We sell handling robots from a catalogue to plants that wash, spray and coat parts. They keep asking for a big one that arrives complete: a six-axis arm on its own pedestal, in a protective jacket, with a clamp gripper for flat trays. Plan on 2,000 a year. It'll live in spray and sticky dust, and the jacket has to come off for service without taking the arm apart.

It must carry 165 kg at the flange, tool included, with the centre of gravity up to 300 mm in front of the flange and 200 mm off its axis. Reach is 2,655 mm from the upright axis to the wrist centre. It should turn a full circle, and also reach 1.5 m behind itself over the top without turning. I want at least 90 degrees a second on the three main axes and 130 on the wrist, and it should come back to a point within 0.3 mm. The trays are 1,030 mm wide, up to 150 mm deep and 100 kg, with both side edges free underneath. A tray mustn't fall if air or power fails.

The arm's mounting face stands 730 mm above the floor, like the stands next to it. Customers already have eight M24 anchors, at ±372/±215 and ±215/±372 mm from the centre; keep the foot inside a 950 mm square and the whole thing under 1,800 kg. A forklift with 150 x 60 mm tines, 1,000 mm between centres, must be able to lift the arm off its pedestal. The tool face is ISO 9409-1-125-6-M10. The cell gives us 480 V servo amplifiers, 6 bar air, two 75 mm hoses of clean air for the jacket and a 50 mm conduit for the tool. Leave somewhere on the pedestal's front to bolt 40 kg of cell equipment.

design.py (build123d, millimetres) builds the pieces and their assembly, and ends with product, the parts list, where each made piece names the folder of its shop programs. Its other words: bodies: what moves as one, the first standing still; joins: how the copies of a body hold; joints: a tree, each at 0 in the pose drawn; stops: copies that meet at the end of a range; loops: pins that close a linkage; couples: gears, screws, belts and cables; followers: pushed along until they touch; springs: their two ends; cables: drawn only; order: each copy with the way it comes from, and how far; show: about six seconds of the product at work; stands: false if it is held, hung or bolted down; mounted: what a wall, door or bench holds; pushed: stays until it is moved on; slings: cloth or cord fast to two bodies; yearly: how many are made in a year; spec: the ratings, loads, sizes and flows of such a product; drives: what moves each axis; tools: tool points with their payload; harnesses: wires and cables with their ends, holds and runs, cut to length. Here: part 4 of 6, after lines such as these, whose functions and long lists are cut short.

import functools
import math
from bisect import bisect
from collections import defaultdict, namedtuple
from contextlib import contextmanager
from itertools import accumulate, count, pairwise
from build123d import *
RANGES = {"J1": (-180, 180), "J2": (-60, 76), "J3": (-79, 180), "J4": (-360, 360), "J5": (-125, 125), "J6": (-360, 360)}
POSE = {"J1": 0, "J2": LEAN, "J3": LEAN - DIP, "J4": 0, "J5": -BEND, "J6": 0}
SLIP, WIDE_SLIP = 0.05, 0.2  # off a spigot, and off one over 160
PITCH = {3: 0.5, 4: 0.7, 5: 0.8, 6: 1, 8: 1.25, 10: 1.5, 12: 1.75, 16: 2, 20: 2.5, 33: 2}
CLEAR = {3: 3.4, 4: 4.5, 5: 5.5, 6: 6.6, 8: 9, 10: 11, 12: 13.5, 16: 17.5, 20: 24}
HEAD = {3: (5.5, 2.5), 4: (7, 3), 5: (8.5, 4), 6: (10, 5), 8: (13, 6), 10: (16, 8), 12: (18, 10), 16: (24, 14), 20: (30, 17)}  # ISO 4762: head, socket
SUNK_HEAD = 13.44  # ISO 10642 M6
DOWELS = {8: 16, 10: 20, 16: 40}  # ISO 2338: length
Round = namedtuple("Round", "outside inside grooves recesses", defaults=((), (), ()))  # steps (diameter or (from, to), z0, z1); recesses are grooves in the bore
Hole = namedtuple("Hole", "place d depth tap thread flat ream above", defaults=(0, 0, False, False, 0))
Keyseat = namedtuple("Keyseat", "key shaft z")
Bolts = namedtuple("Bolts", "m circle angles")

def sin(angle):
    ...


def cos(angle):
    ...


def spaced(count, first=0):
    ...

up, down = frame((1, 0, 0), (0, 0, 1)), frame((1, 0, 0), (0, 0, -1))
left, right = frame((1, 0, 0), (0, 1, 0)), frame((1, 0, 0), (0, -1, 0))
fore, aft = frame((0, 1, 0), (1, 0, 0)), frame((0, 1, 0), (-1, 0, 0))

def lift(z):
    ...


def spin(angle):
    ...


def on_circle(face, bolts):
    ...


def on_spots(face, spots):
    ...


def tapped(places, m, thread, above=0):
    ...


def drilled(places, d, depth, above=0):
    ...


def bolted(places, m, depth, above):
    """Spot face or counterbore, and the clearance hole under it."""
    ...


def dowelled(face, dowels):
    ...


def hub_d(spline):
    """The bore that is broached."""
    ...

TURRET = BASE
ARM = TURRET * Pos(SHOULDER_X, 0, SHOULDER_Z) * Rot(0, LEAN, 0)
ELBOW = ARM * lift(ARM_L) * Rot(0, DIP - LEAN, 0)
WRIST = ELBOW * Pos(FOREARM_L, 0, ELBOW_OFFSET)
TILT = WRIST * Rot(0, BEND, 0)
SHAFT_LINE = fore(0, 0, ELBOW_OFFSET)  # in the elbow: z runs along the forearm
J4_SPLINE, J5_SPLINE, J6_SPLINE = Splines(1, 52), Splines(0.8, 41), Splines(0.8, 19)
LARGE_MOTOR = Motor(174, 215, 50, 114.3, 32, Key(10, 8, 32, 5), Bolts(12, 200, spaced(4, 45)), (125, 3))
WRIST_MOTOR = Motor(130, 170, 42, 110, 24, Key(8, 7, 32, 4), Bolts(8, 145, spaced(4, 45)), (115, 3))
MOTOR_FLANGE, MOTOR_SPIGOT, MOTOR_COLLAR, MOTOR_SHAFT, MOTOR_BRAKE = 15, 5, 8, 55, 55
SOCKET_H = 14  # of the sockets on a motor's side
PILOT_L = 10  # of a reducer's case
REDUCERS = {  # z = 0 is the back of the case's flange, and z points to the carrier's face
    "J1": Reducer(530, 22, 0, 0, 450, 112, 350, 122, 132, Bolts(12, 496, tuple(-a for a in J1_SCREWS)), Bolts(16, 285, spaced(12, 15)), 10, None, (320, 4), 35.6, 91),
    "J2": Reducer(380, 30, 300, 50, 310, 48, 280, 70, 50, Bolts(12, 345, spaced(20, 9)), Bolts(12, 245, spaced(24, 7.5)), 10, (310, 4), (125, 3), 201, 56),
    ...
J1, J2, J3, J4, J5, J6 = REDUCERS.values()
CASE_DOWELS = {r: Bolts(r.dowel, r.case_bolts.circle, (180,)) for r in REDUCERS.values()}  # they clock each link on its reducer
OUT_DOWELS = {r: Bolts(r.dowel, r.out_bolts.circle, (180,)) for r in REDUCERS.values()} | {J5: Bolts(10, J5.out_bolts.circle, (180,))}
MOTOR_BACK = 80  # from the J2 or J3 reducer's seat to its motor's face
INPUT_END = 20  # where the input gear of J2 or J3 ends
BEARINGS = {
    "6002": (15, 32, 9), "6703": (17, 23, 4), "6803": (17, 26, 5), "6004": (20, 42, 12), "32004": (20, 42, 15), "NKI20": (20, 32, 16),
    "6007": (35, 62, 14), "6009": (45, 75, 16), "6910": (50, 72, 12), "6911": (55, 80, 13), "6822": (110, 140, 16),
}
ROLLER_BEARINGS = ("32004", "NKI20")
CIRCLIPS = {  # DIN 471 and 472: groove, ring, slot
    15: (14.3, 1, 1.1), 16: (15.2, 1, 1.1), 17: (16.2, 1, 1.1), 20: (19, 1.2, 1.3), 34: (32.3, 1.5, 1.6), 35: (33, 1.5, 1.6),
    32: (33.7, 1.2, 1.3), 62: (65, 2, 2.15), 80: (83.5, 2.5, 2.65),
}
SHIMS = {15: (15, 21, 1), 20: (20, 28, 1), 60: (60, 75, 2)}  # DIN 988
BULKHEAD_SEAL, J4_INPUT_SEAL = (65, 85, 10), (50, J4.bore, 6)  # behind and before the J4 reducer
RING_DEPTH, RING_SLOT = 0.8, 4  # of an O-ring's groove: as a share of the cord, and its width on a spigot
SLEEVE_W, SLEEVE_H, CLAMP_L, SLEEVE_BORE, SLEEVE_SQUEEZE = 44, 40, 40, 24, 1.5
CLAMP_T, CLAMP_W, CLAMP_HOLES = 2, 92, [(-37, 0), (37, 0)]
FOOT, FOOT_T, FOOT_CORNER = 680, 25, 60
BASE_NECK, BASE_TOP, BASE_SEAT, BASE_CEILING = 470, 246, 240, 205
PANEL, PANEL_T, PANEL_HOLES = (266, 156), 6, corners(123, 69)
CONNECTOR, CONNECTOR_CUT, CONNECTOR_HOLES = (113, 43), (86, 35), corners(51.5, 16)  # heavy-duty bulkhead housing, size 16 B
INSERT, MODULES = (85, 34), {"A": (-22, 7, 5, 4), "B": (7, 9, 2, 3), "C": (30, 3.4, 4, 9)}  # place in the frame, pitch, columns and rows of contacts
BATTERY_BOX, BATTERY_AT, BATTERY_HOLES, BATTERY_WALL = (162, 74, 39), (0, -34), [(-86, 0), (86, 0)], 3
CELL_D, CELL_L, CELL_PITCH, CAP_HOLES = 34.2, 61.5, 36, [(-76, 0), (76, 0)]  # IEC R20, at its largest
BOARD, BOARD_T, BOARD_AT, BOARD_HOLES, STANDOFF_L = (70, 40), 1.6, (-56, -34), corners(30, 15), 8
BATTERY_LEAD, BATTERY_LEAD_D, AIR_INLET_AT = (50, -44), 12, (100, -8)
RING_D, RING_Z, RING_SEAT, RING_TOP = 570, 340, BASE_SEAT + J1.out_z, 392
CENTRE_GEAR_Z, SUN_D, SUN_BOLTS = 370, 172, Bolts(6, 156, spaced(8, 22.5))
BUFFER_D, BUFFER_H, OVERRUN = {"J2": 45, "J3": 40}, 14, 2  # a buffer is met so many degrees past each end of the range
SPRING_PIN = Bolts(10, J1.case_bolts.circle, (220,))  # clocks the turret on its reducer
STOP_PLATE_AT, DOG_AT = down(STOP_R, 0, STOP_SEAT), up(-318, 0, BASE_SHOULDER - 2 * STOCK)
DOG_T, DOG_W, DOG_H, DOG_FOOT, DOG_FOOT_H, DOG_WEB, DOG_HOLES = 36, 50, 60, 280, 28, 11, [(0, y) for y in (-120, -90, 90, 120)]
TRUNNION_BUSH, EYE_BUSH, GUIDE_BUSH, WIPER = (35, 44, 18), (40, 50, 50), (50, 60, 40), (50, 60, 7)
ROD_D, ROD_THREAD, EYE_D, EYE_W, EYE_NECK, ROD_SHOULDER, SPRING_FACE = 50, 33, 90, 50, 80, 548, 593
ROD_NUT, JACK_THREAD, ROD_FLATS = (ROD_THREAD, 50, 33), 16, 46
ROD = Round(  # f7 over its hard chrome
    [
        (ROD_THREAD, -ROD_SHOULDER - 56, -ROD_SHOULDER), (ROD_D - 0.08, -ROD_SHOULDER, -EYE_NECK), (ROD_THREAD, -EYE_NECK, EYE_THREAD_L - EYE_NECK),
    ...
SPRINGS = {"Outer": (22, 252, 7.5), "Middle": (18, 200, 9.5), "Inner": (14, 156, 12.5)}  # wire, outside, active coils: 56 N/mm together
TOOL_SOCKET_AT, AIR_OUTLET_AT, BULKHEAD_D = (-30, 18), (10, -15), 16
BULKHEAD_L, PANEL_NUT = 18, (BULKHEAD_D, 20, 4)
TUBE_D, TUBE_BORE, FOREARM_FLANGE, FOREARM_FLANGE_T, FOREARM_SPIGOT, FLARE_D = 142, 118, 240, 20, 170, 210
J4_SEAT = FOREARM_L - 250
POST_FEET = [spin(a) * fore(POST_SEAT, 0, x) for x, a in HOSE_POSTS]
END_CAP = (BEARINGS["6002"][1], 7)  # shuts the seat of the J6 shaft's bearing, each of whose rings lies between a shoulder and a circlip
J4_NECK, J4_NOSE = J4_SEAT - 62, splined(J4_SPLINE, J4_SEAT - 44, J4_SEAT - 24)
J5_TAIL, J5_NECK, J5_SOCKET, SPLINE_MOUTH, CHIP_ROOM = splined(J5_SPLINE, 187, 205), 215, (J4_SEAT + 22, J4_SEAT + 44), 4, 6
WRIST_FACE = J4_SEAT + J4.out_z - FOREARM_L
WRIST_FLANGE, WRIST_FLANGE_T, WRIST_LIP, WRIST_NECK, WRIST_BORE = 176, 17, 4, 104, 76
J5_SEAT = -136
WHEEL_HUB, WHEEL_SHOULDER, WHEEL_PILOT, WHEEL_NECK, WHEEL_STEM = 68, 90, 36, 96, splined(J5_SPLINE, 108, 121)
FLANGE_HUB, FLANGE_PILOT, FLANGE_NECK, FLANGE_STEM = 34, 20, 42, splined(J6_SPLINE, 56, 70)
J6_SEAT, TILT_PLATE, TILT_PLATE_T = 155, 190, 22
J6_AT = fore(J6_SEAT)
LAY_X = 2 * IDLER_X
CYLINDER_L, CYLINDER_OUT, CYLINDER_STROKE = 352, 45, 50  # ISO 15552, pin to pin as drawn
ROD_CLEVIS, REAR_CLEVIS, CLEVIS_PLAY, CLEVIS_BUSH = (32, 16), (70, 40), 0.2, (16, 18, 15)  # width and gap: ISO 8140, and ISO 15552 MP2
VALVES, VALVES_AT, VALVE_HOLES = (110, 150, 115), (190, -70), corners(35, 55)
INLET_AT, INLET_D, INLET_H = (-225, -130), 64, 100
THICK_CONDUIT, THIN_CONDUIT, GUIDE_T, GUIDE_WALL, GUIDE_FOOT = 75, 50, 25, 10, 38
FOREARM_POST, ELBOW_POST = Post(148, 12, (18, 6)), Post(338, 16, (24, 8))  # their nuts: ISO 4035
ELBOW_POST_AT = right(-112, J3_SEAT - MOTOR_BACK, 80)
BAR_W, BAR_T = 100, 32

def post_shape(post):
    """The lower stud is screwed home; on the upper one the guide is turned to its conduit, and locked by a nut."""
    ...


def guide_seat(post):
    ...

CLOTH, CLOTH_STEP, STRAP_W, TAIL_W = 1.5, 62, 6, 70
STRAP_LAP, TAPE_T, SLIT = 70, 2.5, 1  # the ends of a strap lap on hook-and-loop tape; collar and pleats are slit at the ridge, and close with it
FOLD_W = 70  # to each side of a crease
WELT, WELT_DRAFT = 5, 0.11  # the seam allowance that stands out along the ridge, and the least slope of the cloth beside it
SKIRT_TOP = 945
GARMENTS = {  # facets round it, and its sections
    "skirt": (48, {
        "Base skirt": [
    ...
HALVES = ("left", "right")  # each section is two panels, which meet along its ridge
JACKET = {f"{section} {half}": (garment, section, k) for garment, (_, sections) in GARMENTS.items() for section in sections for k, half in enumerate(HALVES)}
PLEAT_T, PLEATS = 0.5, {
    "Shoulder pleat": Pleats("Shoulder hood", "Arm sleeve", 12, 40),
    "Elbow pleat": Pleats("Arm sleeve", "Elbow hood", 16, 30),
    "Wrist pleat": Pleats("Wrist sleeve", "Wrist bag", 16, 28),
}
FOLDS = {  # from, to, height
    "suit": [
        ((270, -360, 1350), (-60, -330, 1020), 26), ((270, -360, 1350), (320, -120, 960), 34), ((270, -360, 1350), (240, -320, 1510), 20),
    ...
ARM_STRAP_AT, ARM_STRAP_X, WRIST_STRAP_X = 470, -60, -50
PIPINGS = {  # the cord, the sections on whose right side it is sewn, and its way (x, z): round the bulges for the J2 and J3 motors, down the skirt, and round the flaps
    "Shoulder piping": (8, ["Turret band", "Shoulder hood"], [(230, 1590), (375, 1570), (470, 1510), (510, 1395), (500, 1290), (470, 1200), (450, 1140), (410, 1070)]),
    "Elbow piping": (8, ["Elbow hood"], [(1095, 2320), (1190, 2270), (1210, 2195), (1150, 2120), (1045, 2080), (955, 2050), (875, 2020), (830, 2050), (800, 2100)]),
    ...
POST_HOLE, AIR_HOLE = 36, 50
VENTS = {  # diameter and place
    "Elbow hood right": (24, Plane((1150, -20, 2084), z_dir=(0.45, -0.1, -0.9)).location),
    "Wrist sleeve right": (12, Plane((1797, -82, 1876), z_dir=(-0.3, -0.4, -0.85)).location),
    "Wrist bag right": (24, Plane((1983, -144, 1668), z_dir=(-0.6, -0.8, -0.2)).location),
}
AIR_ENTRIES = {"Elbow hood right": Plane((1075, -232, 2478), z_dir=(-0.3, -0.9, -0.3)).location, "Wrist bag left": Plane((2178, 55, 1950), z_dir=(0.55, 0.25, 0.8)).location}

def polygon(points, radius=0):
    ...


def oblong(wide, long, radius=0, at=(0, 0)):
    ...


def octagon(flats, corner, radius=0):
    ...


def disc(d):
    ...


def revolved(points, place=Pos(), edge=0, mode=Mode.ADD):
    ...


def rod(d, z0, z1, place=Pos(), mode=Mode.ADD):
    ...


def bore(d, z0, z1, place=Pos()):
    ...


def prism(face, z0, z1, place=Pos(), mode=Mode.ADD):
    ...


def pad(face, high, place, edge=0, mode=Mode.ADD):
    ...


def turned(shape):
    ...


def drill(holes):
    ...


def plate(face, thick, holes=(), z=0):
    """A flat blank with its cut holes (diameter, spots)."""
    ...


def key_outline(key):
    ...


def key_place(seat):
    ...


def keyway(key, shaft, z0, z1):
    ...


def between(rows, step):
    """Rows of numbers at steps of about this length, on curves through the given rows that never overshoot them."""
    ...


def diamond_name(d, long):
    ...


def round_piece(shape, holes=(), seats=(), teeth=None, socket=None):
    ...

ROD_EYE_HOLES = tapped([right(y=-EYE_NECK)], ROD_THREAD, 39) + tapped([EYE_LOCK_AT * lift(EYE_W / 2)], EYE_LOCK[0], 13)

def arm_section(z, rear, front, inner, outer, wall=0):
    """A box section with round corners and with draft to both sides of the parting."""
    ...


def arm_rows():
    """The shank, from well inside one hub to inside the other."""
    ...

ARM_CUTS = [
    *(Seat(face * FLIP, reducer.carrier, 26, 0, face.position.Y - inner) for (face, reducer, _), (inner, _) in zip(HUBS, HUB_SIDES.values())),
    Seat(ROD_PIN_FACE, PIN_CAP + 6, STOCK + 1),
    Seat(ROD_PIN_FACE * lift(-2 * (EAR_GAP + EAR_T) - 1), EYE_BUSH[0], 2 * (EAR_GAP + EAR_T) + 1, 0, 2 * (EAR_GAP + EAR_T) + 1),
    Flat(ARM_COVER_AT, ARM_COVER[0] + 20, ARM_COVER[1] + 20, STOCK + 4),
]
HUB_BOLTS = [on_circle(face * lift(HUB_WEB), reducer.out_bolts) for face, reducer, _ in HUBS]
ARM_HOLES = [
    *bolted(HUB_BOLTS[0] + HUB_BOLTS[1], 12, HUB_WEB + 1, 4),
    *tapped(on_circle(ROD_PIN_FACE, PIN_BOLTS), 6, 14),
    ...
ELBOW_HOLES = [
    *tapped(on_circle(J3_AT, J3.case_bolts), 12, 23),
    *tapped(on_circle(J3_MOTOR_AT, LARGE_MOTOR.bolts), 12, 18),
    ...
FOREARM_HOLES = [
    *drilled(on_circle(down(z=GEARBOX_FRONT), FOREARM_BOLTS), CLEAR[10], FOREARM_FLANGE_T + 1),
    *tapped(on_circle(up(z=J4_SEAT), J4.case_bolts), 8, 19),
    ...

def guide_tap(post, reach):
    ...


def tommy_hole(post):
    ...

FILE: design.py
def make_forearm_post():
    return round_piece(post_shape(FOREARM_POST), tommy_hole(FOREARM_POST))


def make_elbow_post():
    return round_piece(post_shape(ELBOW_POST), tommy_hole(ELBOW_POST))


# ================================================================ jacket
def hoop(row, count):
    xa, za, xb, zb, y0, ridge, y1, *full = row
    middle, half, points = Vector((xa + xb) / 2, ridge, (za + zb) / 2), Vector((xa - xb) / 2, 0, (za - zb) / 2), []
    for a in spaced(count):
        n = full[int(a // 90)]
        reach = (abs(cos(a)) ** n + abs(sin(a)) ** n) ** (-1 / n)
        points.append(middle + half * (reach * cos(a)) + Vector(0, reach * sin(a) * (y1 - ridge if a < 180 else ridge - y0), 0))
    return points


def outward(grid, i, j, hem):
    """The cloth's normal at a point of its net; at a hem or seam it lies in that plane."""
    row = grid[i]
    along = row[(j + 1) % len(row)] - row[j - 1]
    if hem:
        return along.cross((row[0] - row[len(row) // 2]).cross(Vector(0, 1, 0))).normalized()
    return along.cross((grid[i + 1][j] - row[j]).normalized() + (row[j] - grid[i - 1][j]).normalized()).normalized()


def slack_net(garment):
    """Its rows of points without the folds, and which rows are hems and seams."""
    count, sections = GARMENTS[garment]
    rows, hems = [], [0]
    for section in sections.values():
        rows[-1:] = between(rows[-1:] + [(*row[:7], *row[7]) for row in section], CLOTH_STEP)
        hems.append(len(rows) - 1)
    return [hoop(row, count) for row in rows], hems


@functools.cache
def net(garment):
    slack, hems = slack_net(garment)
    count, last, grid, raised, creases = len(slack[0]), hems[-1], [list(row) for row in slack], defaultdict(float), set()
    cells = [(i, j) for i in range(last + 1) for j in range(count)]

    def surface(u, v):
        i, j = min(int(u), last - 1), math.floor(v)
        low, high = (row[j % count] + (row[(j + 1) % count] - row[j % count]) * (v - j) for row in slack[i : i + 2])
        return low + (high - low) * (u - i)

    spots = {(i, j): tuple(slack[i][j]) for i, j in cells}
    for *ends, high in FOLDS[garment]:  # each fold draws the nearest points onto its line, and lifts them
        (i0, j0), (i1, j1) = (min(cells, key=lambda cell: math.dist(spots[cell], end)) for end in ends)
        rise, turn = i1 - i0, (j1 - j0 + count // 2) % count - count // 2
        steps = max(abs(rise), abs(turn), 1)
        line = [(i0 + rise * k / steps, j0 + turn * k / steps) for k in range(steps + 1)]
        chain = [(round(u), round(v) % count) for u, v in line]
        creases |= {frozenset(pair) for pair in pairwise(chain) if pair[0] != pair[1]}
        for k, ((i, j), (u, v)) in enumerate(zip(chain, line)):
            if 0 < i < last and abs(outward(slack, i, j, False).Y) > 0.3 and not raised[i, j]:
                grid[i][j], raised[i, j] = surface(i if i in hems else u, v), high * sin(180 * (k + 0.5) / (steps + 1)) ** 0.7
    ridges = [(tuple(grid[i][j] + (grid[k][m] - grid[i][j]) * t), raised[i, j] * (1 - t) + raised[k, m] * t) for (i, j), (k, m) in creases for t in (0, 0.25, 0.5, 0.75, 1)]
    swell = lambda spot: max(high * max(1 - math.dist(spot, top) / FOLD_W, 0) ** 1.5 for top, high in ridges)
    sideways = lambda i, j: Vector(0, max(min(2.5 * outward(slack, i, j, True).Y, 1.2), -1.2) * (0 < i < last), 0)
    inner = [[p + sideways(i, j) * swell(tuple(p)) for j, p in enumerate(row)] for i, row in enumerate(grid)]
    for i, row in enumerate(inner):  # the seams draw the ridge out
        for ridge in (0, count // 2):
            out = (row[ridge] - row[ridge - count // 2]).normalized()
            for way in (1, -1):
                for j, k in pairwise((ridge + way * step) % count for step in range(count // 4 - 2, -1, -1)):
                    rises = [slack[n][m] - slack[i][m] for n in (i - 1, i + 1) if 0 <= n <= last for m in (j, k)]
                    lean = min(abs(Vector(rise.X, 0, rise.Z).normalized().cross(out).Y) for rise in rises)
                    row[k] += out * max(WELT_DRAFT * abs(row[k].Y - row[j].Y) / lean - (row[k] - row[j]).dot(out), 0)
    triangles = []
    for i, j in cells[:-count]:
        a, b, c, d = (i, j), (i, (j + 1) % count), (i + 1, (j + 1) % count), (i + 1, j)
        span = lambda p, q: 0 if frozenset((p, q)) in creases else (inner[p[0]][p[1]] - inner[q[0]][q[1]]).length
        triangles += [(a, b, c), (a, c, d)] if span(a, c) <= span(b, d) else [(a, b, d), (b, c, d)]
    return inner, triangles, dict(zip(GARMENTS[garment][1], pairwise(hems)))


def seam_plane(row):
    """Through a row of the net; z points on along the garment."""
    across = row[0] - row[len(row) // 2]
    return Plane(row[0], (across.X, 0, across.Z), across.cross(Vector(0, 1, 0)))


@functools.cache
def drape(name):
    """A panel of the jacket with its welts: the points of its inside and outside, row by row, and the triangles between them."""
    garment, section, half = JACKET[name]
    whole, triangles, spans = net(garment)
    (first, last), count = spans[section], GARMENTS[garment][0]
    start, wide, side = half * count // 2, count // 2, Vector(0, CLOTH - 2 * CLOTH * half, 0)
    inner = [(row + row)[start : start + wide + 1] for row in whole[first : last + 1]]
    for stack in (seam_plane(whole[first]).z_dir * (p.count * PLEAT_T) for p in PLEATS.values() if p.after == section):
        inner = [[p + stack * (1 - i / (last - first)) for p in row] for i, row in enumerate(inner)]
    triangles = [tuple((i - first, (j - start) % count) for i, j in triangle) for triangle in triangles]
    triangles, normals = [t for t in triangles if all(0 <= i < len(inner) and j <= wide for i, j in t)], defaultdict(list)
    for triangle in triangles:
        p, q, r = (inner[i][j] for i, j in triangle)
        for cell in triangle:
            normals[cell].append((q - p).cross(r - p).normalized())

    def thickness(i, j):
        way = sum(normals[i, j], Vector())
        if i in (0, last - first):  # a hem is cut in one plane
            across = (inner[i][0] - inner[i][-1]).cross(side).normalized()
            way -= across * way.dot(across)
        leans = [way.dot(n) for n in normals[i, j]]
        return way * (2 * CLOTH / (max(leans) + min(leans)))

    outer = [[p + thickness(i, j) for j, p in enumerate(row)] for i, row in enumerate(inner)]
    for low, high in zip(inner, outer):
        tips = []
        for ridge, beside in ((0, 1), (-1, -2)):
            climb, out = high[beside] - high[ridge], (low[ridge] - low[~ridge]).normalized()
            high[ridge] += climb * ((low[ridge] + side - high[ridge]).Y / climb.Y)
            tips.append(high[ridge] + out * WELT)
        low[:], high[:] = [tips[0] - side, *low, tips[1] - side], [tips[0], *high, tips[1]]
    welts = [t for i in range(last - first) for j in (0, wide + 1) for t in (((i, j), (i, j + 1), (i + 1, j + 1)), ((i, j), (i + 1, j + 1), (i + 1, j)))]
    return inner, outer, [tuple((i, j + 1) for i, j in triangle) for triangle in triangles] + welts


def border(grid):
    return [*grid[0], *(row[-1] for row in grid[1:]), *grid[-1][-2::-1], *(row[0] for row in grid[-2::-1])]


def facets(grid, triangles):
    return [Face(Wire.make_polygon([grid[i][j] for i, j in triangle])) for triangle in triangles]


def post_holes(name):
    """Where the conduit posts pass, where the air ducts end, and where the air leaves."""
    feet = [ELBOW * SHAFT_LINE * foot for foot in POST_FEET]
    posts = {"Elbow hood right": [(ELBOW * ELBOW_POST_AT, guide_seat(ELBOW_POST) + 40), (feet[0], guide_seat(FOREARM_POST) + 50)], **{f"Forearm sleeve {half}": [(feet[1], 100)] for half in HALVES}}
    ducts = [Hole(AIR_ENTRIES[name] * lift(50), AIR_HOLE, 100, flat=True)] if name in AIR_ENTRIES else []
    vents = [Hole(place * lift(20), d, 40, flat=True) for panel, (d, place) in VENTS.items() if panel == name]
    return ducts + vents + [Hole(place * lift(long), POST_HOLE, min(long, 190), flat=True) for place, long in posts.get(name, [])]


def jacket_panel(name):
    inner, outer, triangles = drape(name)
    edge = [border(inner), border(outer)]
    rim = [t for k in range(len(edge[0]) - 1) for t in (((0, k), (0, k + 1), (1, k + 1)), ((0, k), (1, k + 1), (1, k)))]
    with BuildPart() as cloth:
        add(Solid(Shell(facets(outer, triangles) + facets(inner, [t[::-1] for t in triangles]) + facets(edge, rim))), clean=False)
        drill(post_holes(name))
    return cloth.part


def make_base_skirt_left():
    return jacket_panel("Base skirt left")


def make_base_skirt_right():
    return jacket_panel("Base skirt right")


def make_turret_band_left():
    return jacket_panel("Turret band left")


def make_turret_band_right():
    return jacket_panel("Turret band right")


def make_shoulder_hood_left():
    return jacket_panel("Shoulder hood left")


def make_shoulder_hood_right():
    return jacket_panel("Shoulder hood right")


def make_arm_sleeve_left():
    return jacket_panel("Arm sleeve left")


def make_arm_sleeve_right():
    return jacket_panel("Arm sleeve right")


def make_elbow_hood_left():
    return jacket_panel("Elbow hood left")


def make_elbow_hood_right():
    return jacket_panel("Elbow hood right")


def make_forearm_sleeve_left():
    return jacket_panel("Forearm sleeve left")


def make_forearm_sleeve_right():
    return jacket_panel("Forearm sleeve right")


def make_wrist_sleeve_left():
    return jacket_panel("Wrist sleeve left")


def make_wrist_sleeve_right():
    return jacket_panel("Wrist sleeve right")


def make_wrist_bag_left():
    return jacket_panel("Wrist bag left")


def make_wrist_bag_right():
    return jacket_panel("Wrist bag right")


def pleat_seat(name):
    section = PLEATS[name].before
    whole, _, spans = net(JACKET[f"{section} left"][0])
    return seam_plane(whole[spans[section][1]])


def pleat(name):
    hem = [pleat_seat(name).to_local_coords(p) for half in HALVES for p in drape(f"{PLEATS[name].before} {half}")[1][-1][1:-1]]
    middle = sum(hem, Vector()) / len(hem)
    with BuildPart() as ring:
        with BuildSketch():
            add(polygon([(p.X, p.Y) for p in hem]))
            add(polygon([tuple(p + (middle - p).normalized() * PLEATS[name].wide)[:2] for p in hem[1::2]]), mode=Mode.SUBTRACT)
            add(oblong(3 * PLEATS[name].wide, SLIT), mode=Mode.SUBTRACT)
        extrude(amount=PLEAT_T)
    return ring.part


def make_shoulder_pleat():
    return pleat("Shoulder pleat")


def make_elbow_pleat():
    return pleat("Elbow pleat")


def make_wrist_pleat():
    return pleat("Wrist pleat")


@functools.cache
def inside_facets(section):
    return [[tuple(inner[i][j]) for i, j in triangle] for inner, _, triangles in (drape(f"{section} {half}") for half in HALVES) for triangle in triangles]


def lining(sections, place, x, way):
    """How far from the place, along its y, the inside of the jacket lies."""
    plane, hits = Plane(place * Pos(x, 0, CLOTH / 2)), []
    axes = [(*axis, axis.dot(plane.origin)) for axis in (plane.x_dir, plane.y_dir * way, plane.z_dir)]
    for facet in (facet for section in sections for facet in inside_facets(section)):
        a, b, c = ([u * p[0] + v * p[1] + w * p[2] - zero for u, v, w, zero in axes] for p in facet)
        shares = [p[0] * q[2] - p[2] * q[0] for p, q in ((b, c), (c, a), (a, b))]
        if min(shares) > 0 or max(shares) < 0:
            hits.append(sum(s * p[1] for s, p in zip(shares, (a, b, c))) / sum(shares))
    return way * min(y for y in hits if y > 0)


def piping(name):
    d, sections, points = PIPINGS[name]
    line = Edge.make_spline([Vector(x, 0, z) for x, z in points])
    steps, on_cloth = round(line.length / (3 * d)), lambda x, z: Vector(x, lining(sections, up(z=z - CLOTH / 2), x, -1), z)

    def centre(spot):
        p, ahead, behind, above, below = (on_cloth(spot.X + u + 0.1, spot.Z + v + 0.1) for u, v in ((0, 0), (d, 0), (-d, 0), (0, d), (0, -d)))
        out = (ahead - behind).cross(above - below).normalized()
        return p + out * (CLOTH + d / 2)

    with BuildPart() as cord:
        with BuildLine() as path:
            Spline(*(centre(line @ (k / steps)) for k in range(steps + 1)))
        with BuildSketch(Plane(path.line @ 0, z_dir=path.line % 0)):
            Circle(d / 2)
        sweep()
    return cord.part


STRAPS = {  # place, the sections that its tails are sewn to, and the tails (x, way along y)
    "Base strap": (up(z=SKIRT_TOP + CLOTH), ["Skirt collar"], []),
    "Turret strap": (TURRET * up(z=RING_Z + 12), ["Turret band"], [(0, 1), (0, -1)]),
    "Arm strap": (ARM * up(z=ARM_STRAP_AT), ["Arm sleeve"], [(ARM_STRAP_X, 1)]),  # the wrist motors swing past its other side
    "Forearm strap": (ELBOW * SHAFT_LINE * lift(705) * spin(90), ["Forearm sleeve"], [(0, 1), (0, -1)]),
    "Wrist strap": (WRIST * fore(WRIST_FACE) * spin(90), ["Wrist sleeve"], [(WRIST_STRAP_X, 1), (WRIST_STRAP_X, -1)]),
    "Flange strap": (TILT * J6_AT * lift(5) * spin(90), ["Wrist bag"], [(0, 1), (0, -1)]),
}


def strap(name, link, ends=0):
    """An open band that is drawn tight round a link, with tails that are sewn into the jacket; its ends lap at this angle"""
    place, sections, tails = STRAPS[name]
    grown = lambda by: Face(link.outer_wire().offset_2d(by))
    lap = lambda start, end: Pos(link.center()) * spin(ends) * oblong(RING_D, end - start, at=(RING_D / 2, (start + end - STRAP_LAP) / 2))
    with BuildPart() as band:
        with BuildSketch():
            add(grown(2 * STRAP_W + TAPE_T) & lap(-STRAP_W, STRAP_LAP))
            add(grown(STRAP_W + TAPE_T) & lap(0, STRAP_LAP + 1), mode=Mode.SUBTRACT)
            add(grown(STRAP_W) - lap(0, TAPE_T))
            for x, way in tails:
                edges = [x + 0.1 + TAIL_W * k / 12 for k in range(-6, 7)]
                add(polygon([(edges[-1], link.center().Y), (edges[0], link.center().Y), *((u, lining(sections, place, u, way)) for u in edges)]))
            add(link, mode=Mode.SUBTRACT)
        extrude(amount=CLOTH)
    return band.part


NECK_AT_COLLAR = BASE_NECK - 1.3


def make_base_strap():
    return strap("Base strap", disc(NECK_AT_COLLAR))


def make_turret_strap():
    return strap("Turret strap", disc(RING_D - 2.8), 180)


def make_arm_strap():
    low, high = (row for row in arm_rows() if abs(row[0] - ARM_STRAP_AT) < arm_rows()[-1][0] - arm_rows()[-2][0])
    row = [a + (b - a) * (ARM_STRAP_AT - low[0]) / (high[0] - low[0]) for a, b in zip(low, high)]
    return strap("Arm strap", arm_section(0, *row[1:]))


def make_forearm_strap():
    return strap("Forearm strap", disc(TUBE_D))


def make_wrist_strap():
    return strap("Wrist strap", disc(WRIST_FLANGE))


def make_flange_strap():
    return strap("Flange strap", disc(J6.flange), 48)


def make_skirt_collar():
    with BuildPart() as collar:
        plate(polygon([(p.X, p.Y) for half in HALVES for p in drape(f"Base skirt {half}")[1][-1][1:-1]]), CLOTH, [(NECK_AT_COLLAR + 1, [(0, 0)])])
        prism(oblong(FOOT, SLIT, at=(FOOT / 2, 0)), 0, CLOTH, mode=Mode.SUBTRACT)
        prism(oblong(DOG_W + 3, DOG_FOOT + 3, 3, (DOG_AT.position.X, 0)), 0, CLOTH, mode=Mode.SUBTRACT)
    return collar.part


# ================================================================ bought units
BACK_WALLS, BACK_WALL_T = {J5: J5.bore - 2, J6: 28}, 5  # cases that bear their input, and its journal
J6_GREASE_WAYS = Bolts(8, 46, spaced(4, 45))  # the open ways through that reducer's back wall and first stage


def spigot_for(bore_d):
    return bore_d - (WIDE_SLIP if bore_d > 160 else SLIP)


def main_bearing(r):
    """Bore, outside and width of a reducer's angular-contact pair, and where the two lie."""
    wall = (min(r.nose, r.pilot - 10 if r.pilot else r.nose) - r.carrier) / 2
    wide = round((r.back + r.nose_z) / 7)
    return r.carrier - 6, r.carrier + max(min(wall, 20), 3), wide, (9 - r.back, r.nose_z - 9 - wide)


def races(r):
    bore_d, outside, wide, places = main_bearing(r)
    for z in places:
        revolved([(bore_d / 2, z), (outside / 2, z), (outside / 2, z + wide), (bore_d / 2, z + wide)], mode=Mode.SUBTRACT)


def ring_groove(ring, face):
    d, cord = ring
    revolved([(d / 2, 0), (d / 2 + 1.3 * cord, 0), (d / 2 + 1.3 * cord, -RING_DEPTH * cord), (d / 2, -RING_DEPTH * cord)], face, mode=Mode.SUBTRACT)


def case_holes(r):
    places = on_circle(up(z=r.thick), r.case_bolts)
    return tapped(places, r.case_bolts.m, r.thick) if r is J1 else drilled(places, CLEAR[r.case_bolts.m], r.thick)


J1_CARRIER_SCREWS = on_circle(down(z=18), J1.out_bolts)


def carrier_holes(r):
    return bolted(J1_CARRIER_SCREWS, 16, r.out_z, 18) if r is J1 else tapped(on_circle(up(z=r.out_z), r.out_bolts), r.out_bolts.m, 2 * r.out_bolts.m + 1)


def make_reducer_case(r):
    pilot = min(PILOT_L, r.back)
    back = [(r.pilot - 10, -r.back, -pilot)] * (r.back > pilot) + [(spigot_for(r.pilot), -pilot, 0)] * bool(pilot)
    with BuildPart() as case:
        turned(Round([*back, (spigot_for(r.flange), 0, r.thick), (spigot_for(r.nose), r.thick, r.nose_z)], [(r.carrier + 1, -r.back, r.nose_z - 6), (r.carrier + 10, r.nose_z - 6, r.nose_z)]))
        races(r)
        drill(case_holes(r))
        if r in BACK_WALLS:
            add(lift(-r.back) * bush(BACK_WALLS[r] + 0.06, r.carrier + 3, BACK_WALL_T))
        if r is J6:
            drill(drilled(on_circle(down(z=-r.back), J6_GREASE_WAYS), J6_GREASE_WAYS.m, BACK_WALL_T + 1))
        if r is J1:
            drill(drilled(on_circle(down(), SPRING_PIN), SPRING_PIN.m, r.thick))
        else:
            drill(drilled(on_circle(down(), CASE_DOWELS[r]), r.dowel, r.thick))
            ring_groove(r.ring, down())
    return case.part


def make_reducer_carrier(r):
    back = 1 - r.back + BACK_WALL_T * (r in BACK_WALLS)
    with BuildPart() as carrier:
        turned(Round([(spigot_for(r.carrier), back, r.out_z)], [(r.bore, back, r.out_z)]))
        races(r)
        drill(carrier_holes(r) + dowelled(up(z=r.out_z), OUT_DOWELS[r]))
        if r is J1:
            bore(170, r.out_z - 18, r.out_z)  # over the centre pipe's flange
        ring_groove(r.out_ring, up(z=r.out_z))
    return carrier.part


def bush(bore_d, outside, long):
    return round_piece(Round([(outside, 0, long)], [(bore_d, 0, long)]))


def make_main_bearing(r):
    return bush(*main_bearing(r)[:3])


def lip_seal(shaft, outside, wide):
    """As it is before fitting: the shaft widens its lip."""
    r, h = shaft / 2, (outside - shaft) / 2
    with BuildPart() as seal:
        revolved([(r + a * h, b * wide) for a, b in [(0.25, 0), (0.9, 0), (1, 0.1), (1, 0.9), (0.9, 1), (0.72, 1), (0.72, 0.3), (0.4, 0.3), (0.36, 0.9), (0.2, 0.9), (-min(0.12, 1 / h), 0.7)]])
    return seal.part


def make_reducer_seal(r):
    return lip_seal(spigot_for(r.carrier), r.carrier + 10, 6)


SUN_TAPS = tapped(on_circle(down(z=-11), SUN_BOLTS), 6, 10)


def make_j1_input():
    return round_piece(Round([(SUN_D - SLIP, -11, -1), (J1.bore - 2, -1, 40)], [(106, -11, 40)]), SUN_TAPS)


def keyed_sleeve(shape, key, shaft, z0, z1):
    with BuildPart() as sleeve:
        turned(shape)
        keyway(key, shaft, z0, z1)
    return sleeve.part


def make_main_input():
    start, floor = MOTOR_COLLAR - MOTOR_BACK, MOTOR_SHAFT + 1 - MOTOR_BACK
    return keyed_sleeve(Round([(J2.bore - 2, start, INPUT_END)], [(LARGE_MOTOR.shaft, start, floor), (CLEAR[8], floor, INPUT_END)]), LARGE_MOTOR.key, LARGE_MOTOR.shaft, start, floor)


def make_j4_input():
    mouth, floor = J4_NOSE.z0 - J4_SEAT - 7, J4_NOSE.z1 - J4_SEAT + 2
    outside = [(BULKHEAD_SEAL[0], mouth, -J4.back - 1), (J4.bore - 2, -J4.back - 1, 0), (J4_INPUT_SEAL[0], 0, 10.1), (J4.bore - 4, 10.1, 11.7), (J4_INPUT_SEAL[0], 11.7, 20)]
    inside = [((56, hub_d(J4_SPLINE)), mouth, mouth + SPLINE_MOUTH), (hub_d(J4_SPLINE), mouth + SPLINE_MOUTH, floor), (42, floor, 20)]
    return round_piece(Round(outside, inside), socket=(J4_SPLINE, mouth, floor))


def make_j4_input_bearing():
    return bush(J4_INPUT_SEAL[0] + 0.06, J4.bore, 10)


def make_j5_input():
    face, floor = -WHEEL_SHOULDER - J5_SEAT, -WHEEL_STEM.z1 - 1 - J5_SEAT
    inside = [(30, -J5.back, -4), (CLEAR[6], -4, floor), (hub_d(J5_SPLINE), floor, face - 8), (WHEEL_PILOT, face - 8, face)]
    return round_piece(Round([(J5.bore - 2, -J5.back, face)], inside), socket=(J5_SPLINE, floor, face))


J6_INPUT_END = 30


def make_j6_input():
    face, floor = LAY_X + FLANGE_HUB - J6_SEAT, LAY_X + FLANGE_STEM.z1 + 1 - J6_SEAT
    outside = [(36, face, -J6.back - 0.1), (BACK_WALLS[J6], -J6.back - 0.1, -1.9), (36, -1.9, 1), (J6.bore - 2, 1, J6_INPUT_END)]
    inside = [(FLANGE_PILOT, face, face + 10), (hub_d(J6_SPLINE), face + 10, floor), (CLEAR[6], floor, J6_INPUT_END)]
    ways = drilled(on_circle(down(z=1), J6_GREASE_WAYS), J6_GREASE_WAYS.m, J6_INPUT_END)
    return round_piece(Round(outside, inside), ways, socket=(J6_SPLINE, face, floor))


def power_socket(motor):
    """On the brake housing; z is the way the plug comes out."""
    return fore(motor.square / 2 + SOCKET_H, 0, MOTOR_BRAKE / 2 - motor.long)


def coder_socket(motor):
    return fore(motor.square * 0.36 + SOCKET_H, 0, -motor.long - motor.cap / 2)


def socket(place, outside, mouth, deep):
    rod(outside, -SOCKET_H - 4, 0, place)
    bore(mouth, -deep, 0, place)
    rod(0.7 * mouth, -deep, -1, place)  # contact insert


def motor_bearings(motor):
    """Bore, outside and width, and where the two lie."""
    return motor.shaft + 8, motor.shaft + 32, 12, (-24, MOTOR_BRAKE - motor.long)


def make_motor_bearing(motor):
    return bush(*motor_bearings(motor)[:3])


def make_motor_stator(motor):
    end = MOTOR_BRAKE - motor.long
    with BuildPart() as stator:
        prism(octagon(motor.square, motor.square / 12, 3), -MOTOR_FLANGE, 0)
        prism(octagon(motor.square, motor.square * 0.31, 6), end, -MOTOR_FLANGE)
        turned(Round([(motor.spigot - SLIP, -2, MOTOR_SPIGOT)]))
        bore(motor.shaft + 8.1, end, MOTOR_SPIGOT)
        bore(motor.square * 0.55 + 1, end + 13, -30)
        _, outside, wide, places = motor_bearings(motor)
        for z in places:
            bore(outside, z, z + wide)
        drill(drilled(on_circle(up(), motor.bolts), CLEAR[motor.bolts.m], MOTOR_FLANGE))
        ring_groove(motor.ring, up())
    return stator.part


ROTOR_TAP = tapped([up(z=MOTOR_SHAFT)], 8, 24)


def make_motor_rotor(motor):
    end, journal = MOTOR_BRAKE - motor.long, motor.shaft + 8
    with BuildPart() as rotor:
        turned(Round([(12, -motor.long - 20, -motor.long + 8), (journal, -motor.long + 8, end + 14), (motor.square * 0.55, end + 14, -32), (journal, -32, MOTOR_COLLAR), (motor.shaft - 0.02, MOTOR_COLLAR, MOTOR_SHAFT)]))
        rod(motor.square * 0.65, end - 22, end - 14)  # brake disc
        rod(50, -motor.long - 16, -motor.long - 14)  # code disc
        prism(key_outline(motor.key), 0, motor.key.high, key_place(Keyseat(motor.key, motor.shaft, 32)))
        drill(ROTOR_TAP)
    return rotor.part


def make_motor_brake(motor):
    end = MOTOR_BRAKE - motor.long
    with BuildPart() as brake:
        prism(octagon(motor.square, motor.square * 0.31, 6), -motor.long, end)
        chamfer(brake.edges().filter_by(Plane.XY), 1.5)
        bore(motor.shaft + 9, -motor.long, end)
        bore(motor.square * 0.65 + 4, end - 22.3, end - 13.7)
        socket(power_socket(motor), 34, 28.4, 12.5)
    return brake.part


def make_pulse_coder(motor):
    with BuildPart() as coder:
        pad(octagon(motor.square * 0.72, motor.square * 0.2, 12), motor.cap, down(z=-motor.long), 6)
        bore(motor.square * 0.6, -motor.long - motor.cap + 12, -motor.long)
        socket(coder_socket(motor), 21, 15.4, 9.5)
    return coder.part


# ================================================================ standard and other bought parts
@functools.cache
def cap_screw(m, long):
    head, key = HEAD[m]
    with BuildPart() as screw:
        revolved([(0, -long), (m / 2 - 0.5, -long), (m / 2, 0.5 - long), (m / 2, 0), (head / 2, 0), (head / 2, 0.9 * m), (head / 2 - 0.1 * m, m), (0, m)])
        with BuildSketch(Plane.XY.offset(m)):
            RegularPolygon(key / 2, 6, major_radius=False)
        extrude(amount=-0.55 * m, mode=Mode.SUBTRACT)
    return screw.part


@functools.cache
def sunk_screw(long):
    with BuildPart() as screw:
        revolved([(0, -long), (2.5, -long), (3, 0.5 - long), (3, 3 - SUNK_HEAD / 2), (SUNK_HEAD / 2, 0), (0, 0)])
        with BuildSketch():
            RegularPolygon(2, 6, major_radius=False)
        extrude(amount=-2.4, mode=Mode.SUBTRACT)
    return screw.part


def set_screw(m, long):
    with BuildPart() as screw:
        revolved([(0, -long), (m / 2 - 0.6, -long), (m / 2, 0.6 - long), (m / 2, 0), (0, 0)])
        with BuildSketch():
            RegularPolygon(m / 4, 6, major_radius=False)
        extrude(amount=-m / 2, mode=Mode.SUBTRACT)
    return screw.part


def hexagon(flats, z0, z1):
    with BuildSketch(Plane.XY.offset(z0)) as head:
        RegularPolygon(flats / 2, 6, major_radius=False)
    extrude(head.sketch, z1 - z0)


def hex_nut(m, flats, high):
    with BuildPart() as nut:
        hexagon(flats, 0, high)
        bore(m, 0, high)
    return nut.part


CAGED = "6004"


def bearing_ring(size, which):
    bore_d, outside, wide = BEARINGS[size]
    split, ball = bore_d + 0.4 * (outside - bore_d), 0.14 * (outside - bore_d)
    race, carrier = (split + ball * 1.6, "cage") if size == CAGED else (split, "inner")
    with BuildPart() as ring:
        add(bush(*{"inner": (bore_d, split), "cage": (split + 0.06, race), "outer": (race + 0.06, outside)}[which], wide))
        if size not in ROLLER_BEARINGS:
            with Locations(lift(wide / 2)):
                Torus((split + race) / 4, ball + 0.1 * (which != carrier), mode=Mode.ADD if which == carrier else Mode.SUBTRACT)
    return ring.part


def circlip(size):
    groove, thick, _ = CIRCLIPS[size]
    side = 1 if groove < size else -1
    with BuildPart() as clip:
        with BuildSketch():
            for (y, r), mode in zip([(side * 0.5, groove / 2 + side * (size / 15 + 0.8)), (0, groove / 2)][::side], (Mode.ADD, Mode.SUBTRACT)):
                with Locations((0, y)):
                    Circle(r, mode=mode)
            Rectangle(3 if side > 0 else size / 4, size, align=(Align.CENTER, Align.MAX), mode=Mode.SUBTRACT)
        extrude(amount=thick)
    return clip.part


def spring_pin(d, long):
    """As driven in; free it is a twentieth larger."""
    with BuildPart() as slit:
        turned(Round([(d, -long, 0)], [(0.6 * d, -long, 0)]))
        prism(oblong(d, d / 10, at=(d / 2, 0)), -long, 0, mode=Mode.SUBTRACT)
    return slit.part


def dowel_pin(d, long):
    return round_piece(Round([(d, 0, long)]))


def parallel_key(key):
    with BuildPart() as piece:
        extrude(key_outline(key), key.high)
    return piece.part


def o_ring(d, cord):
    with BuildPart() as ring:
        Torus((d + cord) / 2, cord / 2)
    return ring.part


def make_grease_nipple():
    with BuildPart() as nipple:
        hexagon(7, 0, 3)
        revolved([(0.8, -5.5), (3, -5.5), (3, 3), (2.2, 5), (3.25, 7.5), (2, 10), (0.8, 10)])
    return nipple.part


def buffer(d):
    return round_piece(Round([(10, -15, 0), (d, 0, 4), ((d, d - 8), 4, BUFFER_H)]))


def make_end_cap():
    d, wide = END_CAP
    return round_piece(Round([(d, 0, wide)], [(d - 4, 2, wide)]))


def make_base_earth_screw():
    with BuildPart() as screw:
        add(lift(1) * cap_screw(6, 12))
        rod(11, 0, 1)
    return screw.part


def make_standoff():
    with BuildPart() as standoff:
        hexagon(5.5, 0, STANDOFF_L)
        rod(3, -PANEL_T, 0)
        bore(3, 2, STANDOFF_L)
    return standoff.part

def make_connector_housing():
    with BuildPart() as housing:
        plate(oblong(*CONNECTOR, 4), 5, [(CLEAR[4], CONNECTOR_HOLES)])
        prism(oblong(CONNECTOR[0] - 20, CONNECTOR[1], 5), 5, 28)
        prism(oblong(*INSERT, 2), 0, 28, mode=Mode.SUBTRACT)
    return housing.part


INSERT_L = 16  # behind the panel's outer face


def make_connector_insert():
    with BuildPart() as insert:
        prism(oblong(*INSERT, 2), -INSERT_L, 20)
        for x, pitch, columns, rows in MODULES.values():
            with Locations((x, 0, 20)), GridLocations(pitch, pitch, columns, rows):
                Box(0.4 * pitch, 0.4 * pitch, 20, mode=Mode.SUBTRACT)
    return insert.part


CAP_TAPS = tapped(on_spots(up(z=BATTERY_BOX[2]), CAP_HOLES), 4, 11)


def make_battery_box():
    wide, high, deep = BATTERY_BOX
    with BuildPart() as box:
        plate(oblong(wide + 26, 20, 6), 5, [(CLEAR[4], BATTERY_HOLES)])
        prism(oblong(wide, high, 6), 0, deep)
        prism(oblong(4 * CELL_PITCH - 1, CELL_L), BATTERY_WALL, deep, mode=Mode.SUBTRACT)
        prism(oblong(10, 54, 3), 0, BATTERY_WALL, mode=Mode.SUBTRACT)
        for k in (-1, 0, 1):
            prism(oblong(1, CELL_L, at=(k * CELL_PITCH, 0)), BATTERY_WALL, deep - 8)
        add(down(*BATTERY_LEAD) * Pos(-BATTERY_AT[0], BATTERY_AT[1], -1) * bush(6, BATTERY_LEAD_D - 0.4, PANEL_T + 2))  # leads the wires through the panel
        drill(CAP_TAPS)
    return box.part


def make_battery_cap():
    with BuildPart() as cap:
        plate(oblong(*BATTERY_BOX[:2], 6), BATTERY_WALL, [(CLEAR[4], CAP_HOLES)])
        prism(oblong(4 * CELL_PITCH - 2, CELL_L - 1, 2), BATTERY_WALL + CELL_D + 0.5 - BATTERY_BOX[2], 0)
    return cap.part


def make_cell():
    return round_piece(Round([(CELL_D, 0, CELL_L - 1.5), (9, CELL_L - 1.5, CELL_L)]))


def make_cable_sleeve():
    """It stands proud of its clamp's feet until the screws draw them down."""
    with BuildPart() as sleeve:
        plate(oblong(SLEEVE_W, SLEEVE_H + SLEEVE_SQUEEZE, CLAMP_T, (0, -SLEEVE_SQUEEZE / 2)), CLAMP_L, [(SLEEVE_BORE, [(0, 0)])], -CLAMP_L / 2)
    return sleeve.part


INLET_TAP = tapped([down()], 12, 22)
INLET_GLANDS = [fore(INLET_D / 2 + 14, 0, z) for z in (30, 58)]


def make_conduit_inlet():
    with BuildPart() as inlet:
        turned(Round([(INLET_D, 0, INLET_H)], [(THIN_CONDUIT + 2, INLET_H - 25, INLET_H)]))
        for gland in INLET_GLANDS:
            rod(20, -18, 0, gland)
        drill(INLET_TAP)
    return inlet.part


def bulkhead(mouth):
    """A socket or air outlet that a nut holds in the tool panel."""
    with BuildPart() as fitting:
        hexagon(22, 0, 5)
        rod(BULKHEAD_D, -BULKHEAD_L, BULKHEAD_L)
        bore(mouth, 6, BULKHEAD_L)
    return fitting.part


def clevis(size, z0, z1, pin, slot):
    wide, gap = size
    prism(oblong(wide, 32, 3), z0, z1)
    prism(oblong(gap, 40), pin - slot, pin + slot, mode=Mode.SUBTRACT)
    bore(CLEVIS_BUSH[0], -wide, wide, fore(z=pin))


CYLINDER_PORTS = [fore(53, 0, 52), fore(53, 0, 183)]  # mouths of its push-in fittings
SENSOR_LEAD = down(42, 18, 88)  # of the position transmitter on its side, which reports open, gripped and empty


def make_cylinder_barrel():
    with BuildPart() as barrel:
        clevis(REAR_CLEVIS, -16, 32, 0, 24)
        prism(oblong(75, 75, 8), 32, 72)
        prism(oblong(70, 70, 16), 72, 163)
        prism(oblong(75, 75, 8), 163, 203)
        rod(45, 203, 228)
        prism(oblong(16, 12, 2), -64, 0, SENSOR_LEAD)
        bore(63, 80, 80 + 25 + CYLINDER_STROKE)
        bore(20, 150, 228)
        for port in CYLINDER_PORTS:
            rod(16, -17, 0, port)
    return barrel.part


def make_cylinder_rod():
    with BuildPart() as piston:
        rod(62.9, 80 + CYLINDER_OUT, 105 + CYLINDER_OUT)
        rod(19.94, 105 + CYLINDER_OUT, CYLINDER_L - 64)
        hexagon(24, CYLINDER_L - 72, CYLINDER_L - 64)
        clevis(ROD_CLEVIS, CYLINDER_L - 64, CYLINDER_L + 19, CYLINDER_L, 32)
    return piston.part


VALVE_TAPS = tapped(on_spots(down(), VALVE_HOLES), 8, 16)
VALVE_PORTS = {side: [(left if side > 0 else right)(x, side * (VALVES[1] / 2 + 14), 45) for x in (-25, 25)] for side in (1, -1)}
VALVE_AIR, VALVE_SOCKET = up(25, -50, VALVES[2] + 14), up(-15, -55, VALVES[2] + 14)
SENSOR_SOCKETS = {side: (left if side > 0 else right)(-25, side * (VALVES[1] / 2 + 14), 88) for side in (1, -1)}


def make_valve_terminal():
    with BuildPart() as valves:
        prism(oblong(*VALVES[:2], 8), 0, VALVES[2])
        fillet(valves.edges().group_by(Axis.Z)[-1], 4)
        for port in (*VALVE_PORTS[1], *VALVE_PORTS[-1], *SENSOR_SOCKETS.values(), VALVE_AIR, VALVE_SOCKET):
            rod(16, -15, 0, port)
        drill(VALVE_TAPS)
    return valves.part


# ================================================================ list of pieces
YELLOW, JACKET_YELLOW, LIGHT_GREY, DARK_GREY, BLACK = "#f2d000 paint", "#d9bf1a fabric", "#c9ccd2 paint", "#33343a paint", "#17171a paint"
MADE = {  # material and finish: pieces
    ("mild steel S235", LIGHT_GREY): ["Floor plate", "Pedestal post", "Pedestal rail", "Gusset", "Top plate", "Post pad"],
    ("mild steel S235", BLACK): ["Fork pocket", "Pocket tongue", "Connector panel"],
    ("mild steel S235", YELLOW): ["Cable cover", "Gear cover", "Balancer lid", "Tool panel", "Cable clamp"],
    ("mild steel S235", "zinc steel"): ["Tie bracket", "Blanking plate", "End washer"],
    ("cast iron", DARK_GREY): ["Base"],
    ("ductile iron", YELLOW): ["Turret", "Lower arm", "Elbow casing", "Balancer can", "Wrist body", "Tilting housing"],
    ("aluminium A356", YELLOW): ["Forearm"],
    ("aluminium 6061-T6", YELLOW): ["J5 cover"],
    ("case-hardening steel 16MnCr5", "steel"): [
        "J1 centre gear", "J1 pinion", "J4 pinion", "J5 pinion", "J6 pinion", "J4 centre gear", "J5 centre gear", "J6 centre gear",
        "J5 bevel pinion", "J6 bevel pinion", "J5 bevel wheel", "J6 bevel gear", "Cross shaft", "Transfer gear", "Idler gear",
    ],
    ("alloy steel 42CrMo4", "steel"): ["J4 drive shaft", "J5 drive shaft", "J6 drive shaft", "J6 coupling", "Idler pin"],
    ("alloy steel 42CrMo4", "blackened steel"): ["Trunnion pin", "Rod pin", "J1 stopper", "Stop plate", "Stop dog"],
    ("alloy steel 42CrMo4", "zinc steel"): ["Forearm post", "Elbow post"],
    ("steel C45", "steel"): ["Centre pipe", "Spring seat", "J5 cartridge", "J6 cartridge", "Jaw shaft"],
    ("steel C45", "blackened steel"): ["Rod guide", "Rod eye", "Tool flange", "Clevis pin", "Lug pin"],
    ("alloy steel 42CrMo4", "chrome"): ["Balancer rod"],
    ("spring steel", "blackened steel"): [f"{name} spring" for name in SPRINGS],
    ("aluminium 6061-T6", "aluminium"): [
        "Tool adapter", "Gripper upright", "Gripper deck", "Gripper beam", "Gripper rail", "Pivot block", "Finger", "Jaw lever", "End post", "Cylinder lug", "Conduit bar",
    ],
    ("aluminium 5052-H32", "aluminium"): ["Side plate"],
    ("acetal (POM)", "black plastic"): ["Thin guide", "Pipe liner"],
    ("acetal (POM)", "#85878c plastic"): ["Thick guide"],
    ("fabric", JACKET_YELLOW): [*JACKET, *PLEATS, "Skirt collar", *STRAPS],
    ("FR4", "green plastic"): ["Battery board"],
    ("rubber NBR", "#9b9da0 rubber"): ["Jaw pad"],
    ("bearing steel 100Cr6", "steel"): [diamond_name(*size) for size in DOWELS.items()],
}
PIECES = {name: {"folder": name.lower().replace(" ", "_"), "material": material, "finish": finish} for (material, finish), names in MADE.items() for name in names}


def xyz(place):
    return [round(v, 3) for v in place.position]


def way(place, axis=(0, 0, 1)):
    return [round(v, 6) for v in (place * Pos(*axis)).position - place.position]


def thread(m, place, long, male=False):
    return {"male": male, "d": m, "pitch": PITCH[m], "from": xyz(place), "to": xyz(place * lift(-long))}


def threads(holes):
    return [thread(h.tap, h.place, h.thread) for h in holes if h.tap]


def buy(name, what, finish="steel", material="steel", **more):
    PIECES[name] = {"bought": what, "finish": finish, "material": material, **more}
    return name


def standard(name, what, finish="steel"):
    PIECES[name] = {"bought": what, "finish": finish}
    return name


for name, planned in {
    "Balancer rod": [thread(ROD_THREAD, up(z=z1), z1 - z0, True) for _, z0, z1 in ROD.outside[::2]],
    "Rod eye": threads(ROD_EYE_HOLES),
    "Forearm": threads(FOREARM_HOLES),
    "Elbow casing": threads(ELBOW_HOLES),
    **{name: [thread(m, up(z=z1), z1 - z0, True) for m, z0, z1 in post_shape(post).outside[::2]] for name, post in (("Forearm post", FOREARM_POST), ("Elbow post", ELBOW_POST))},
    **{f"{name} guide": threads(guide_tap(FOREARM_POST, d / 2 + GUIDE_FOOT)) for name, d in (("Thick", THICK_CONDUIT), ("Thin", THIN_CONDUIT))},
    "Conduit bar": threads(guide_tap(ELBOW_POST, BAR_W / 2)),
}.items():
    PIECES[name]["threads"] = planned

INPUT_GRAMS = {"J1": 2500, "J2": 950, "J3": 950, "J4": 840, "J5": 1080, "J6": 920}
for axis, r in REDUCERS.items():
    unit, rest = f"{axis} cycloidal reducer {r.flange} mm, ratio {r.ratio}, with its main and input bearings and seals", 1000 * r.kg - INPUT_GRAMS[axis]
    buy(f"{axis} reducer case", unit, "blackened steel", grams=round(0.36 * rest), threads=threads(case_holes(r)))
    buy(f"{axis} reducer carrier", unit, grams=round(0.62 * rest), threads=threads(carrier_holes(r)))
    buy(f"{axis} main bearing", unit, grams=round(0.01 * rest))
    buy(f"{axis} reducer seal", unit, "black rubber", "rubber NBR", grams=round(r.carrier / 12))
    buy(f"{axis} reducer input", unit, grams=INPUT_GRAMS[axis], threads=threads(SUN_TAPS * (r is J1)))
buy("J4 input seal", PIECES["J4 reducer case"]["bought"], "black rubber", "rubber NBR", grams=6)
buy("J4 input bearing", PIECES["J4 reducer case"]["bought"], grams=60)
MOTORS = {  # grams of stator, rotor, brake and coder
    "Large": (LARGE_MOTOR, "AC servo motor 480 V 4.5 kW, 30 N m, 75 N m peak, 4000 rpm, with 90 V brake and absolute pulse coder", (13500, 6300, 4700, 500)),
    "Wrist": (WRIST_MOTOR, "AC servo motor 480 V 2.5 kW, 12 N m, 35 N m peak, 4000 rpm, with 90 V brake and absolute pulse coder", (7700, 3000, 4000, 300)),
}
for size, (motor, unit, grams) in MOTORS.items():
    buy(f"{size} motor stator", unit, BLACK, grams=grams[0])
    buy(f"{size} motor rotor", unit, grams=grams[1], threads=threads(ROTOR_TAP))
    buy(f"{size} motor bearing", unit, grams=4 * motor.shaft + 20)
    buy(f"{size} motor brake", unit, BLACK, grams=grams[2])
    buy(f"{size} motor encoder", unit, "#c0281e plastic", "PBT-GF30", grams=grams[3])
buy("Connector housing", "heavy-duty bulkhead connector 16 B, 20 + 6 contacts 500 V 16 A, 36 signal contacts and PE", "#8d9094 paint", "aluminium", grams=70)
buy("Connector insert", PIECES["Connector housing"]["bought"], "#b9b9b0 plastic", "PC", grams=90)
buy("Battery box", "battery box for four D cells, 6 V, with leads", "black plastic", "ABS", grams=140, threads=threads(CAP_TAPS))
buy("Battery cap", "cap of the battery box", "black plastic", "ABS", grams=50)
buy("Cell", "alkaline D cell LR20 1.5 V", grams=140)
buy("Standoff", "hexagon standoff M3 x 8 + 6, male and female", "brass", "brass", threads=[thread(3, up(), PANEL_T, True), thread(3, up(z=STANDOFF_L), STANDOFF_L - 2)])
buy("Cable sleeve", f"slit clamp insert {SLEEVE_BORE} mm", "black rubber", "rubber EPDM")
for name, (d, *_) in PIPINGS.items():
    buy(name, f"coated piping cord {d} mm, by the metre", "black fabric" if name.endswith("binding") else "#a88f12 fabric", "fabric", flexible=True)
buy("Grease nipple", "grease nipple DIN 71412 A M6", "zinc steel", threads=[thread(6, up(), 5.5, True)])
buy("Base earth screw", "earthing screw M6 x 12 with captive toothed washer", "zinc steel", threads=[thread(6, up(), 11, True)])
for axis, d in BUFFER_D.items():
    buy(f"{axis} buffer", f"rubber buffer {d} x {BUFFER_H} with M10 stud", "black rubber", "rubber NR", grams=round(d * d / 29), threads=[thread(10, up(), 15, True)])
buy("Trunnion bush", "plain bush 35 x 44 x 18", "bronze", "bronze")
buy("Eye bush", "self-lubricating plain bush 40 x 50 x 50", "bronze", "bronze")
buy("Guide bush", "self-lubricating plain bush {} x {} x {}".format(*GUIDE_BUSH), "bronze", "bronze")
buy("Rod wiper", "metal-cased rod wiper seal {} x {} x {} NBR".format(*WIPER), "black rubber", "rubber NBR")
buy("Jaw bush", "self-lubricating plain bush 25 x 30 x 30", "bronze", "bronze")
buy("Clevis bush", "self-lubricating wrapped bush 16 x 18 x 15", "bronze", "bronze")
buy("Rod nut", "all-metal prevailing-torque nut DIN 980 M33 x 2", "blackened steel", threads=[thread(ROD_THREAD, down(), ROD_NUT[2])])
buy("Thrust washer", "self-lubricating thrust washer 20 x 36 x 1.5", "bronze", "bronze")
buy("Tool socket", "M12 panel socket, 8 poles", "nickel", "brass", threads=[{**thread(BULKHEAD_D, up(), 18, True), "pitch": 1.5}])
buy("Air fitting", "push-in bulkhead fitting 8 mm", "nickel", "brass", threads=PIECES["Tool socket"]["threads"])
buy("Panel nut", "panel nut M16 x 1.5", "nickel", "brass", threads=[{**thread(BULKHEAD_D, down(), PANEL_NUT[2]), "pitch": 1.5}])
buy("Cylinder barrel", "air cylinder ISO 15552 63 x 50, 6 bar, with clevises and position transmitter", "aluminium", "aluminium", grams=1900)
buy("Cylinder rod", PIECES["Cylinder barrel"]["bought"], grams=900)
buy("Valve terminal", "valve terminal, two 5/2 double-solenoid valves 24 V 2 W, with check valves, throttles, silencers, pressure switch and two sensor inputs", "#7d7f84 plastic", "aluminium", grams=2200, threads=threads(VALVE_TAPS))
buy("Conduit inlet", "conduit end fitting 50 mm with two glands", BLACK, "aluminium", grams=480, threads=threads(INLET_TAP))


# ================================================================ assembly: where each copy stands, what it moves with, and how it goes in
# Cap screws are of class 12.9. Every screw, stud and nut goes in with thread locker, which also seals those that break into a grease room.
# The turret's seat on its reducer, the wrist's two covers and its cartridges lie on a bead of sealant, which is not drawn
# Bought bushes, seals and dowels are drawn at the size of their seats, without the oversize that holds them
PLACES, BODIES, JOINS, JOINTS, COUPLES, LOOPS, ORDER = defaultdict(list), defaultdict(list), [], [], [], [], []
BENCHES, MOTOR_PARTS = [ORDER], {}
ABOVE, BELOW, ALONG_X, ALONG_Y = (0, 0, 1), (0, 0, -1), (1, 0, 0), (0, 1, 0)


def copy_of(name, place, body):
    PLACES[name].append(place)
    BODIES[body].append(f"{name}-{len(PLACES[name])}")
    return BODIES[body][-1]


def placed(name, piece):
    return [place * piece for place in PLACES[name]]


def put(copies, place, travel, side=ABOVE):
    """A step of the order: the copies come from that side of the place."""
    BENCHES[-1].append({"put": copies, "from": way(place, side), "travel": travel} if BENCHES[-1] else {"put": copies})
    return copies


def fit(name, place, body, travel=0, side=ABOVE, **joins):
    [copy] = put([copy_of(name, place, body)], place, travel, side)
    JOINS.extend([copy, other, kind] for kind, others in joins.items() for other in ([others] if isinstance(others, str) else others))
    return copy


def fit_all(name, places, body, travel, side=ABOVE):
    return put([copy_of(name, place, body) for place in places], places[0], travel, side)


def lead_in(*moves):
    """The last step goes round a corner: (place, move) from its seat outward."""
    BENCHES[-1][-1] = {"put": BENCHES[-1][-1]["put"], "path": [way(*move) for move in moves]}


@contextmanager
def aside(name, place, travel, side=ABOVE):
    BENCHES.append([])
    yield
    steps = BENCHES.pop()
    BENCHES[-1].append({"group": name, "steps": steps})
    put([f"@{name}"], place, travel, side)


def screws(m, long, link, places, body):
    return fit_all(standard(f"Screw M{m}x{long}", f"ISO4762 M{m}x{long}", "blackened steel"), [link * p for p in places], body, long + 2 * m + 10)


def singly(m, long, link, places, body):
    """Screws round a neck, each brought in from its own side."""
    for place in places:
        screws(m, long, link, [place], body)


def key(seat, shaft, body):
    size = "{} x {} x {}".format(*seat.key)
    return fit(buy(f"Key {seat.key.wide}", f"parallel key DIN 6885 A {size}"), shaft * key_place(seat), body, 10)


def clip(size, place, body, on, travel=40):
    kind = "external circlip DIN 471" if CIRCLIPS[size][0] < size else "internal circlip DIN 472"
    return fit(buy(f"Circlip {size}", f"{kind} {size}", "blackened steel", "spring steel", flexible=True), place, body, travel, snap=on)


def shim(size, place, body, side=ABOVE):
    fit(buy(f"Shim {size}", "shim ring DIN 988 {} x {} x {}".format(*SHIMS[size])), place, body, 45, side)


def shaft_seal(size, place, body, seat, travel=50, side=BELOW):
    """The place's z points to the grease."""
    fit(buy("Seal {}x{}".format(*size), "shaft seal {} x {} x {} NBR".format(*size), "black rubber", "rubber NBR"), place, body, travel, side, press=seat)


def dowel_name(d, long):
    return standard(f"Dowel {d}x{long}", f"ISO2338 {d}x{long}")


def dowels(face, pins, body, seat):
    """A spigot or the first dowel centres the link; the last is a diamond pin, which is relieved along the radius and only clocks it."""
    long = DOWELS[pins.m]
    for a, place in zip(pins.angles, on_circle(face, pins)):
        name = diamond_name if a == pins.angles[-1] else dowel_name
        fit(name(pins.m, long), place * spin(a) * lift(-long / 2), body, 1.5 * long, press=seat)


def drive_pin(size, place, body, seat):
    fit(buy("Spring pin {}x{}".format(*size), "spring pin ISO 8752 {} x {}".format(*size), "blackened steel", "spring steel"), place, body, size[1] + 10, press=seat)


def ring_name(ring):
    return standard("O-ring {}x{}".format(*ring), "ORING {}x{}".format(*ring), "black rubber")


def seal_ring(ring, face, body, travel):
    return fit(ring_name(ring), face * lift(-RING_DEPTH / 2 * ring[1]), body, travel)


BEARING_KINDS = {"6703": "ball bearing 6703-2RS", "6803": "ball bearing 6803-2RS", "6007": "ball bearing 6007-2RS C3", "6911": "ball bearing 6911-2RS C3", "32004": "taper roller bearing 32004", "NKI20": "needle bearing NKI 20/16"}


def bearing(size, place, inner, outer, travel, side=ABOVE, cage=None):
    """inner and outer: the body that each ring turns with, and the copy that it is pressed on or into, unless it slides."""
    what = "{}, {} x {} x {}".format(BEARING_KINDS.get(size, f"ball bearing {size} C3"), *BEARINGS[size])
    rings = [copy_of(standard(f"Bearing {size} {part}", what), place, body) for part, body in (("inner ring", inner[0]), ("outer ring", outer[0]), ("cage", cage)) if body]
    JOINS.extend([ring, seat, "press"] for ring, (_, seat) in zip(rings, (inner, outer)) if seat)
    put(rings, place, travel, side)


def hinge(name, on, place, moves=None, **more):
    JOINTS.append({"name": name, "type": "hinge", "on": on, "moves": moves or name, "at": xyz(place), "axis": way(place), **more})


def main_axis(axis, on, moves, place):
    hinge(axis, on, place, moves, range=[end - POSE[axis] for end in RANGES[axis]])


def couple(follows, drive, ratio, *between, **more):
    COUPLES.append({"follows": follows, "drive": drive, "ratio": ratio, "between": list(between), **more})


def pin(a, b, place):
    LOOPS.append({"between": [a, b], "at": xyz(place), "axis": way(place)})


def meshing(toward, phase, teeth, other):
    """The turn at which a spur gear of so many teeth meshes with the other, which stands at its phase."""
    return toward + 180 + 180 / teeth + (toward - phase) * other / teeth
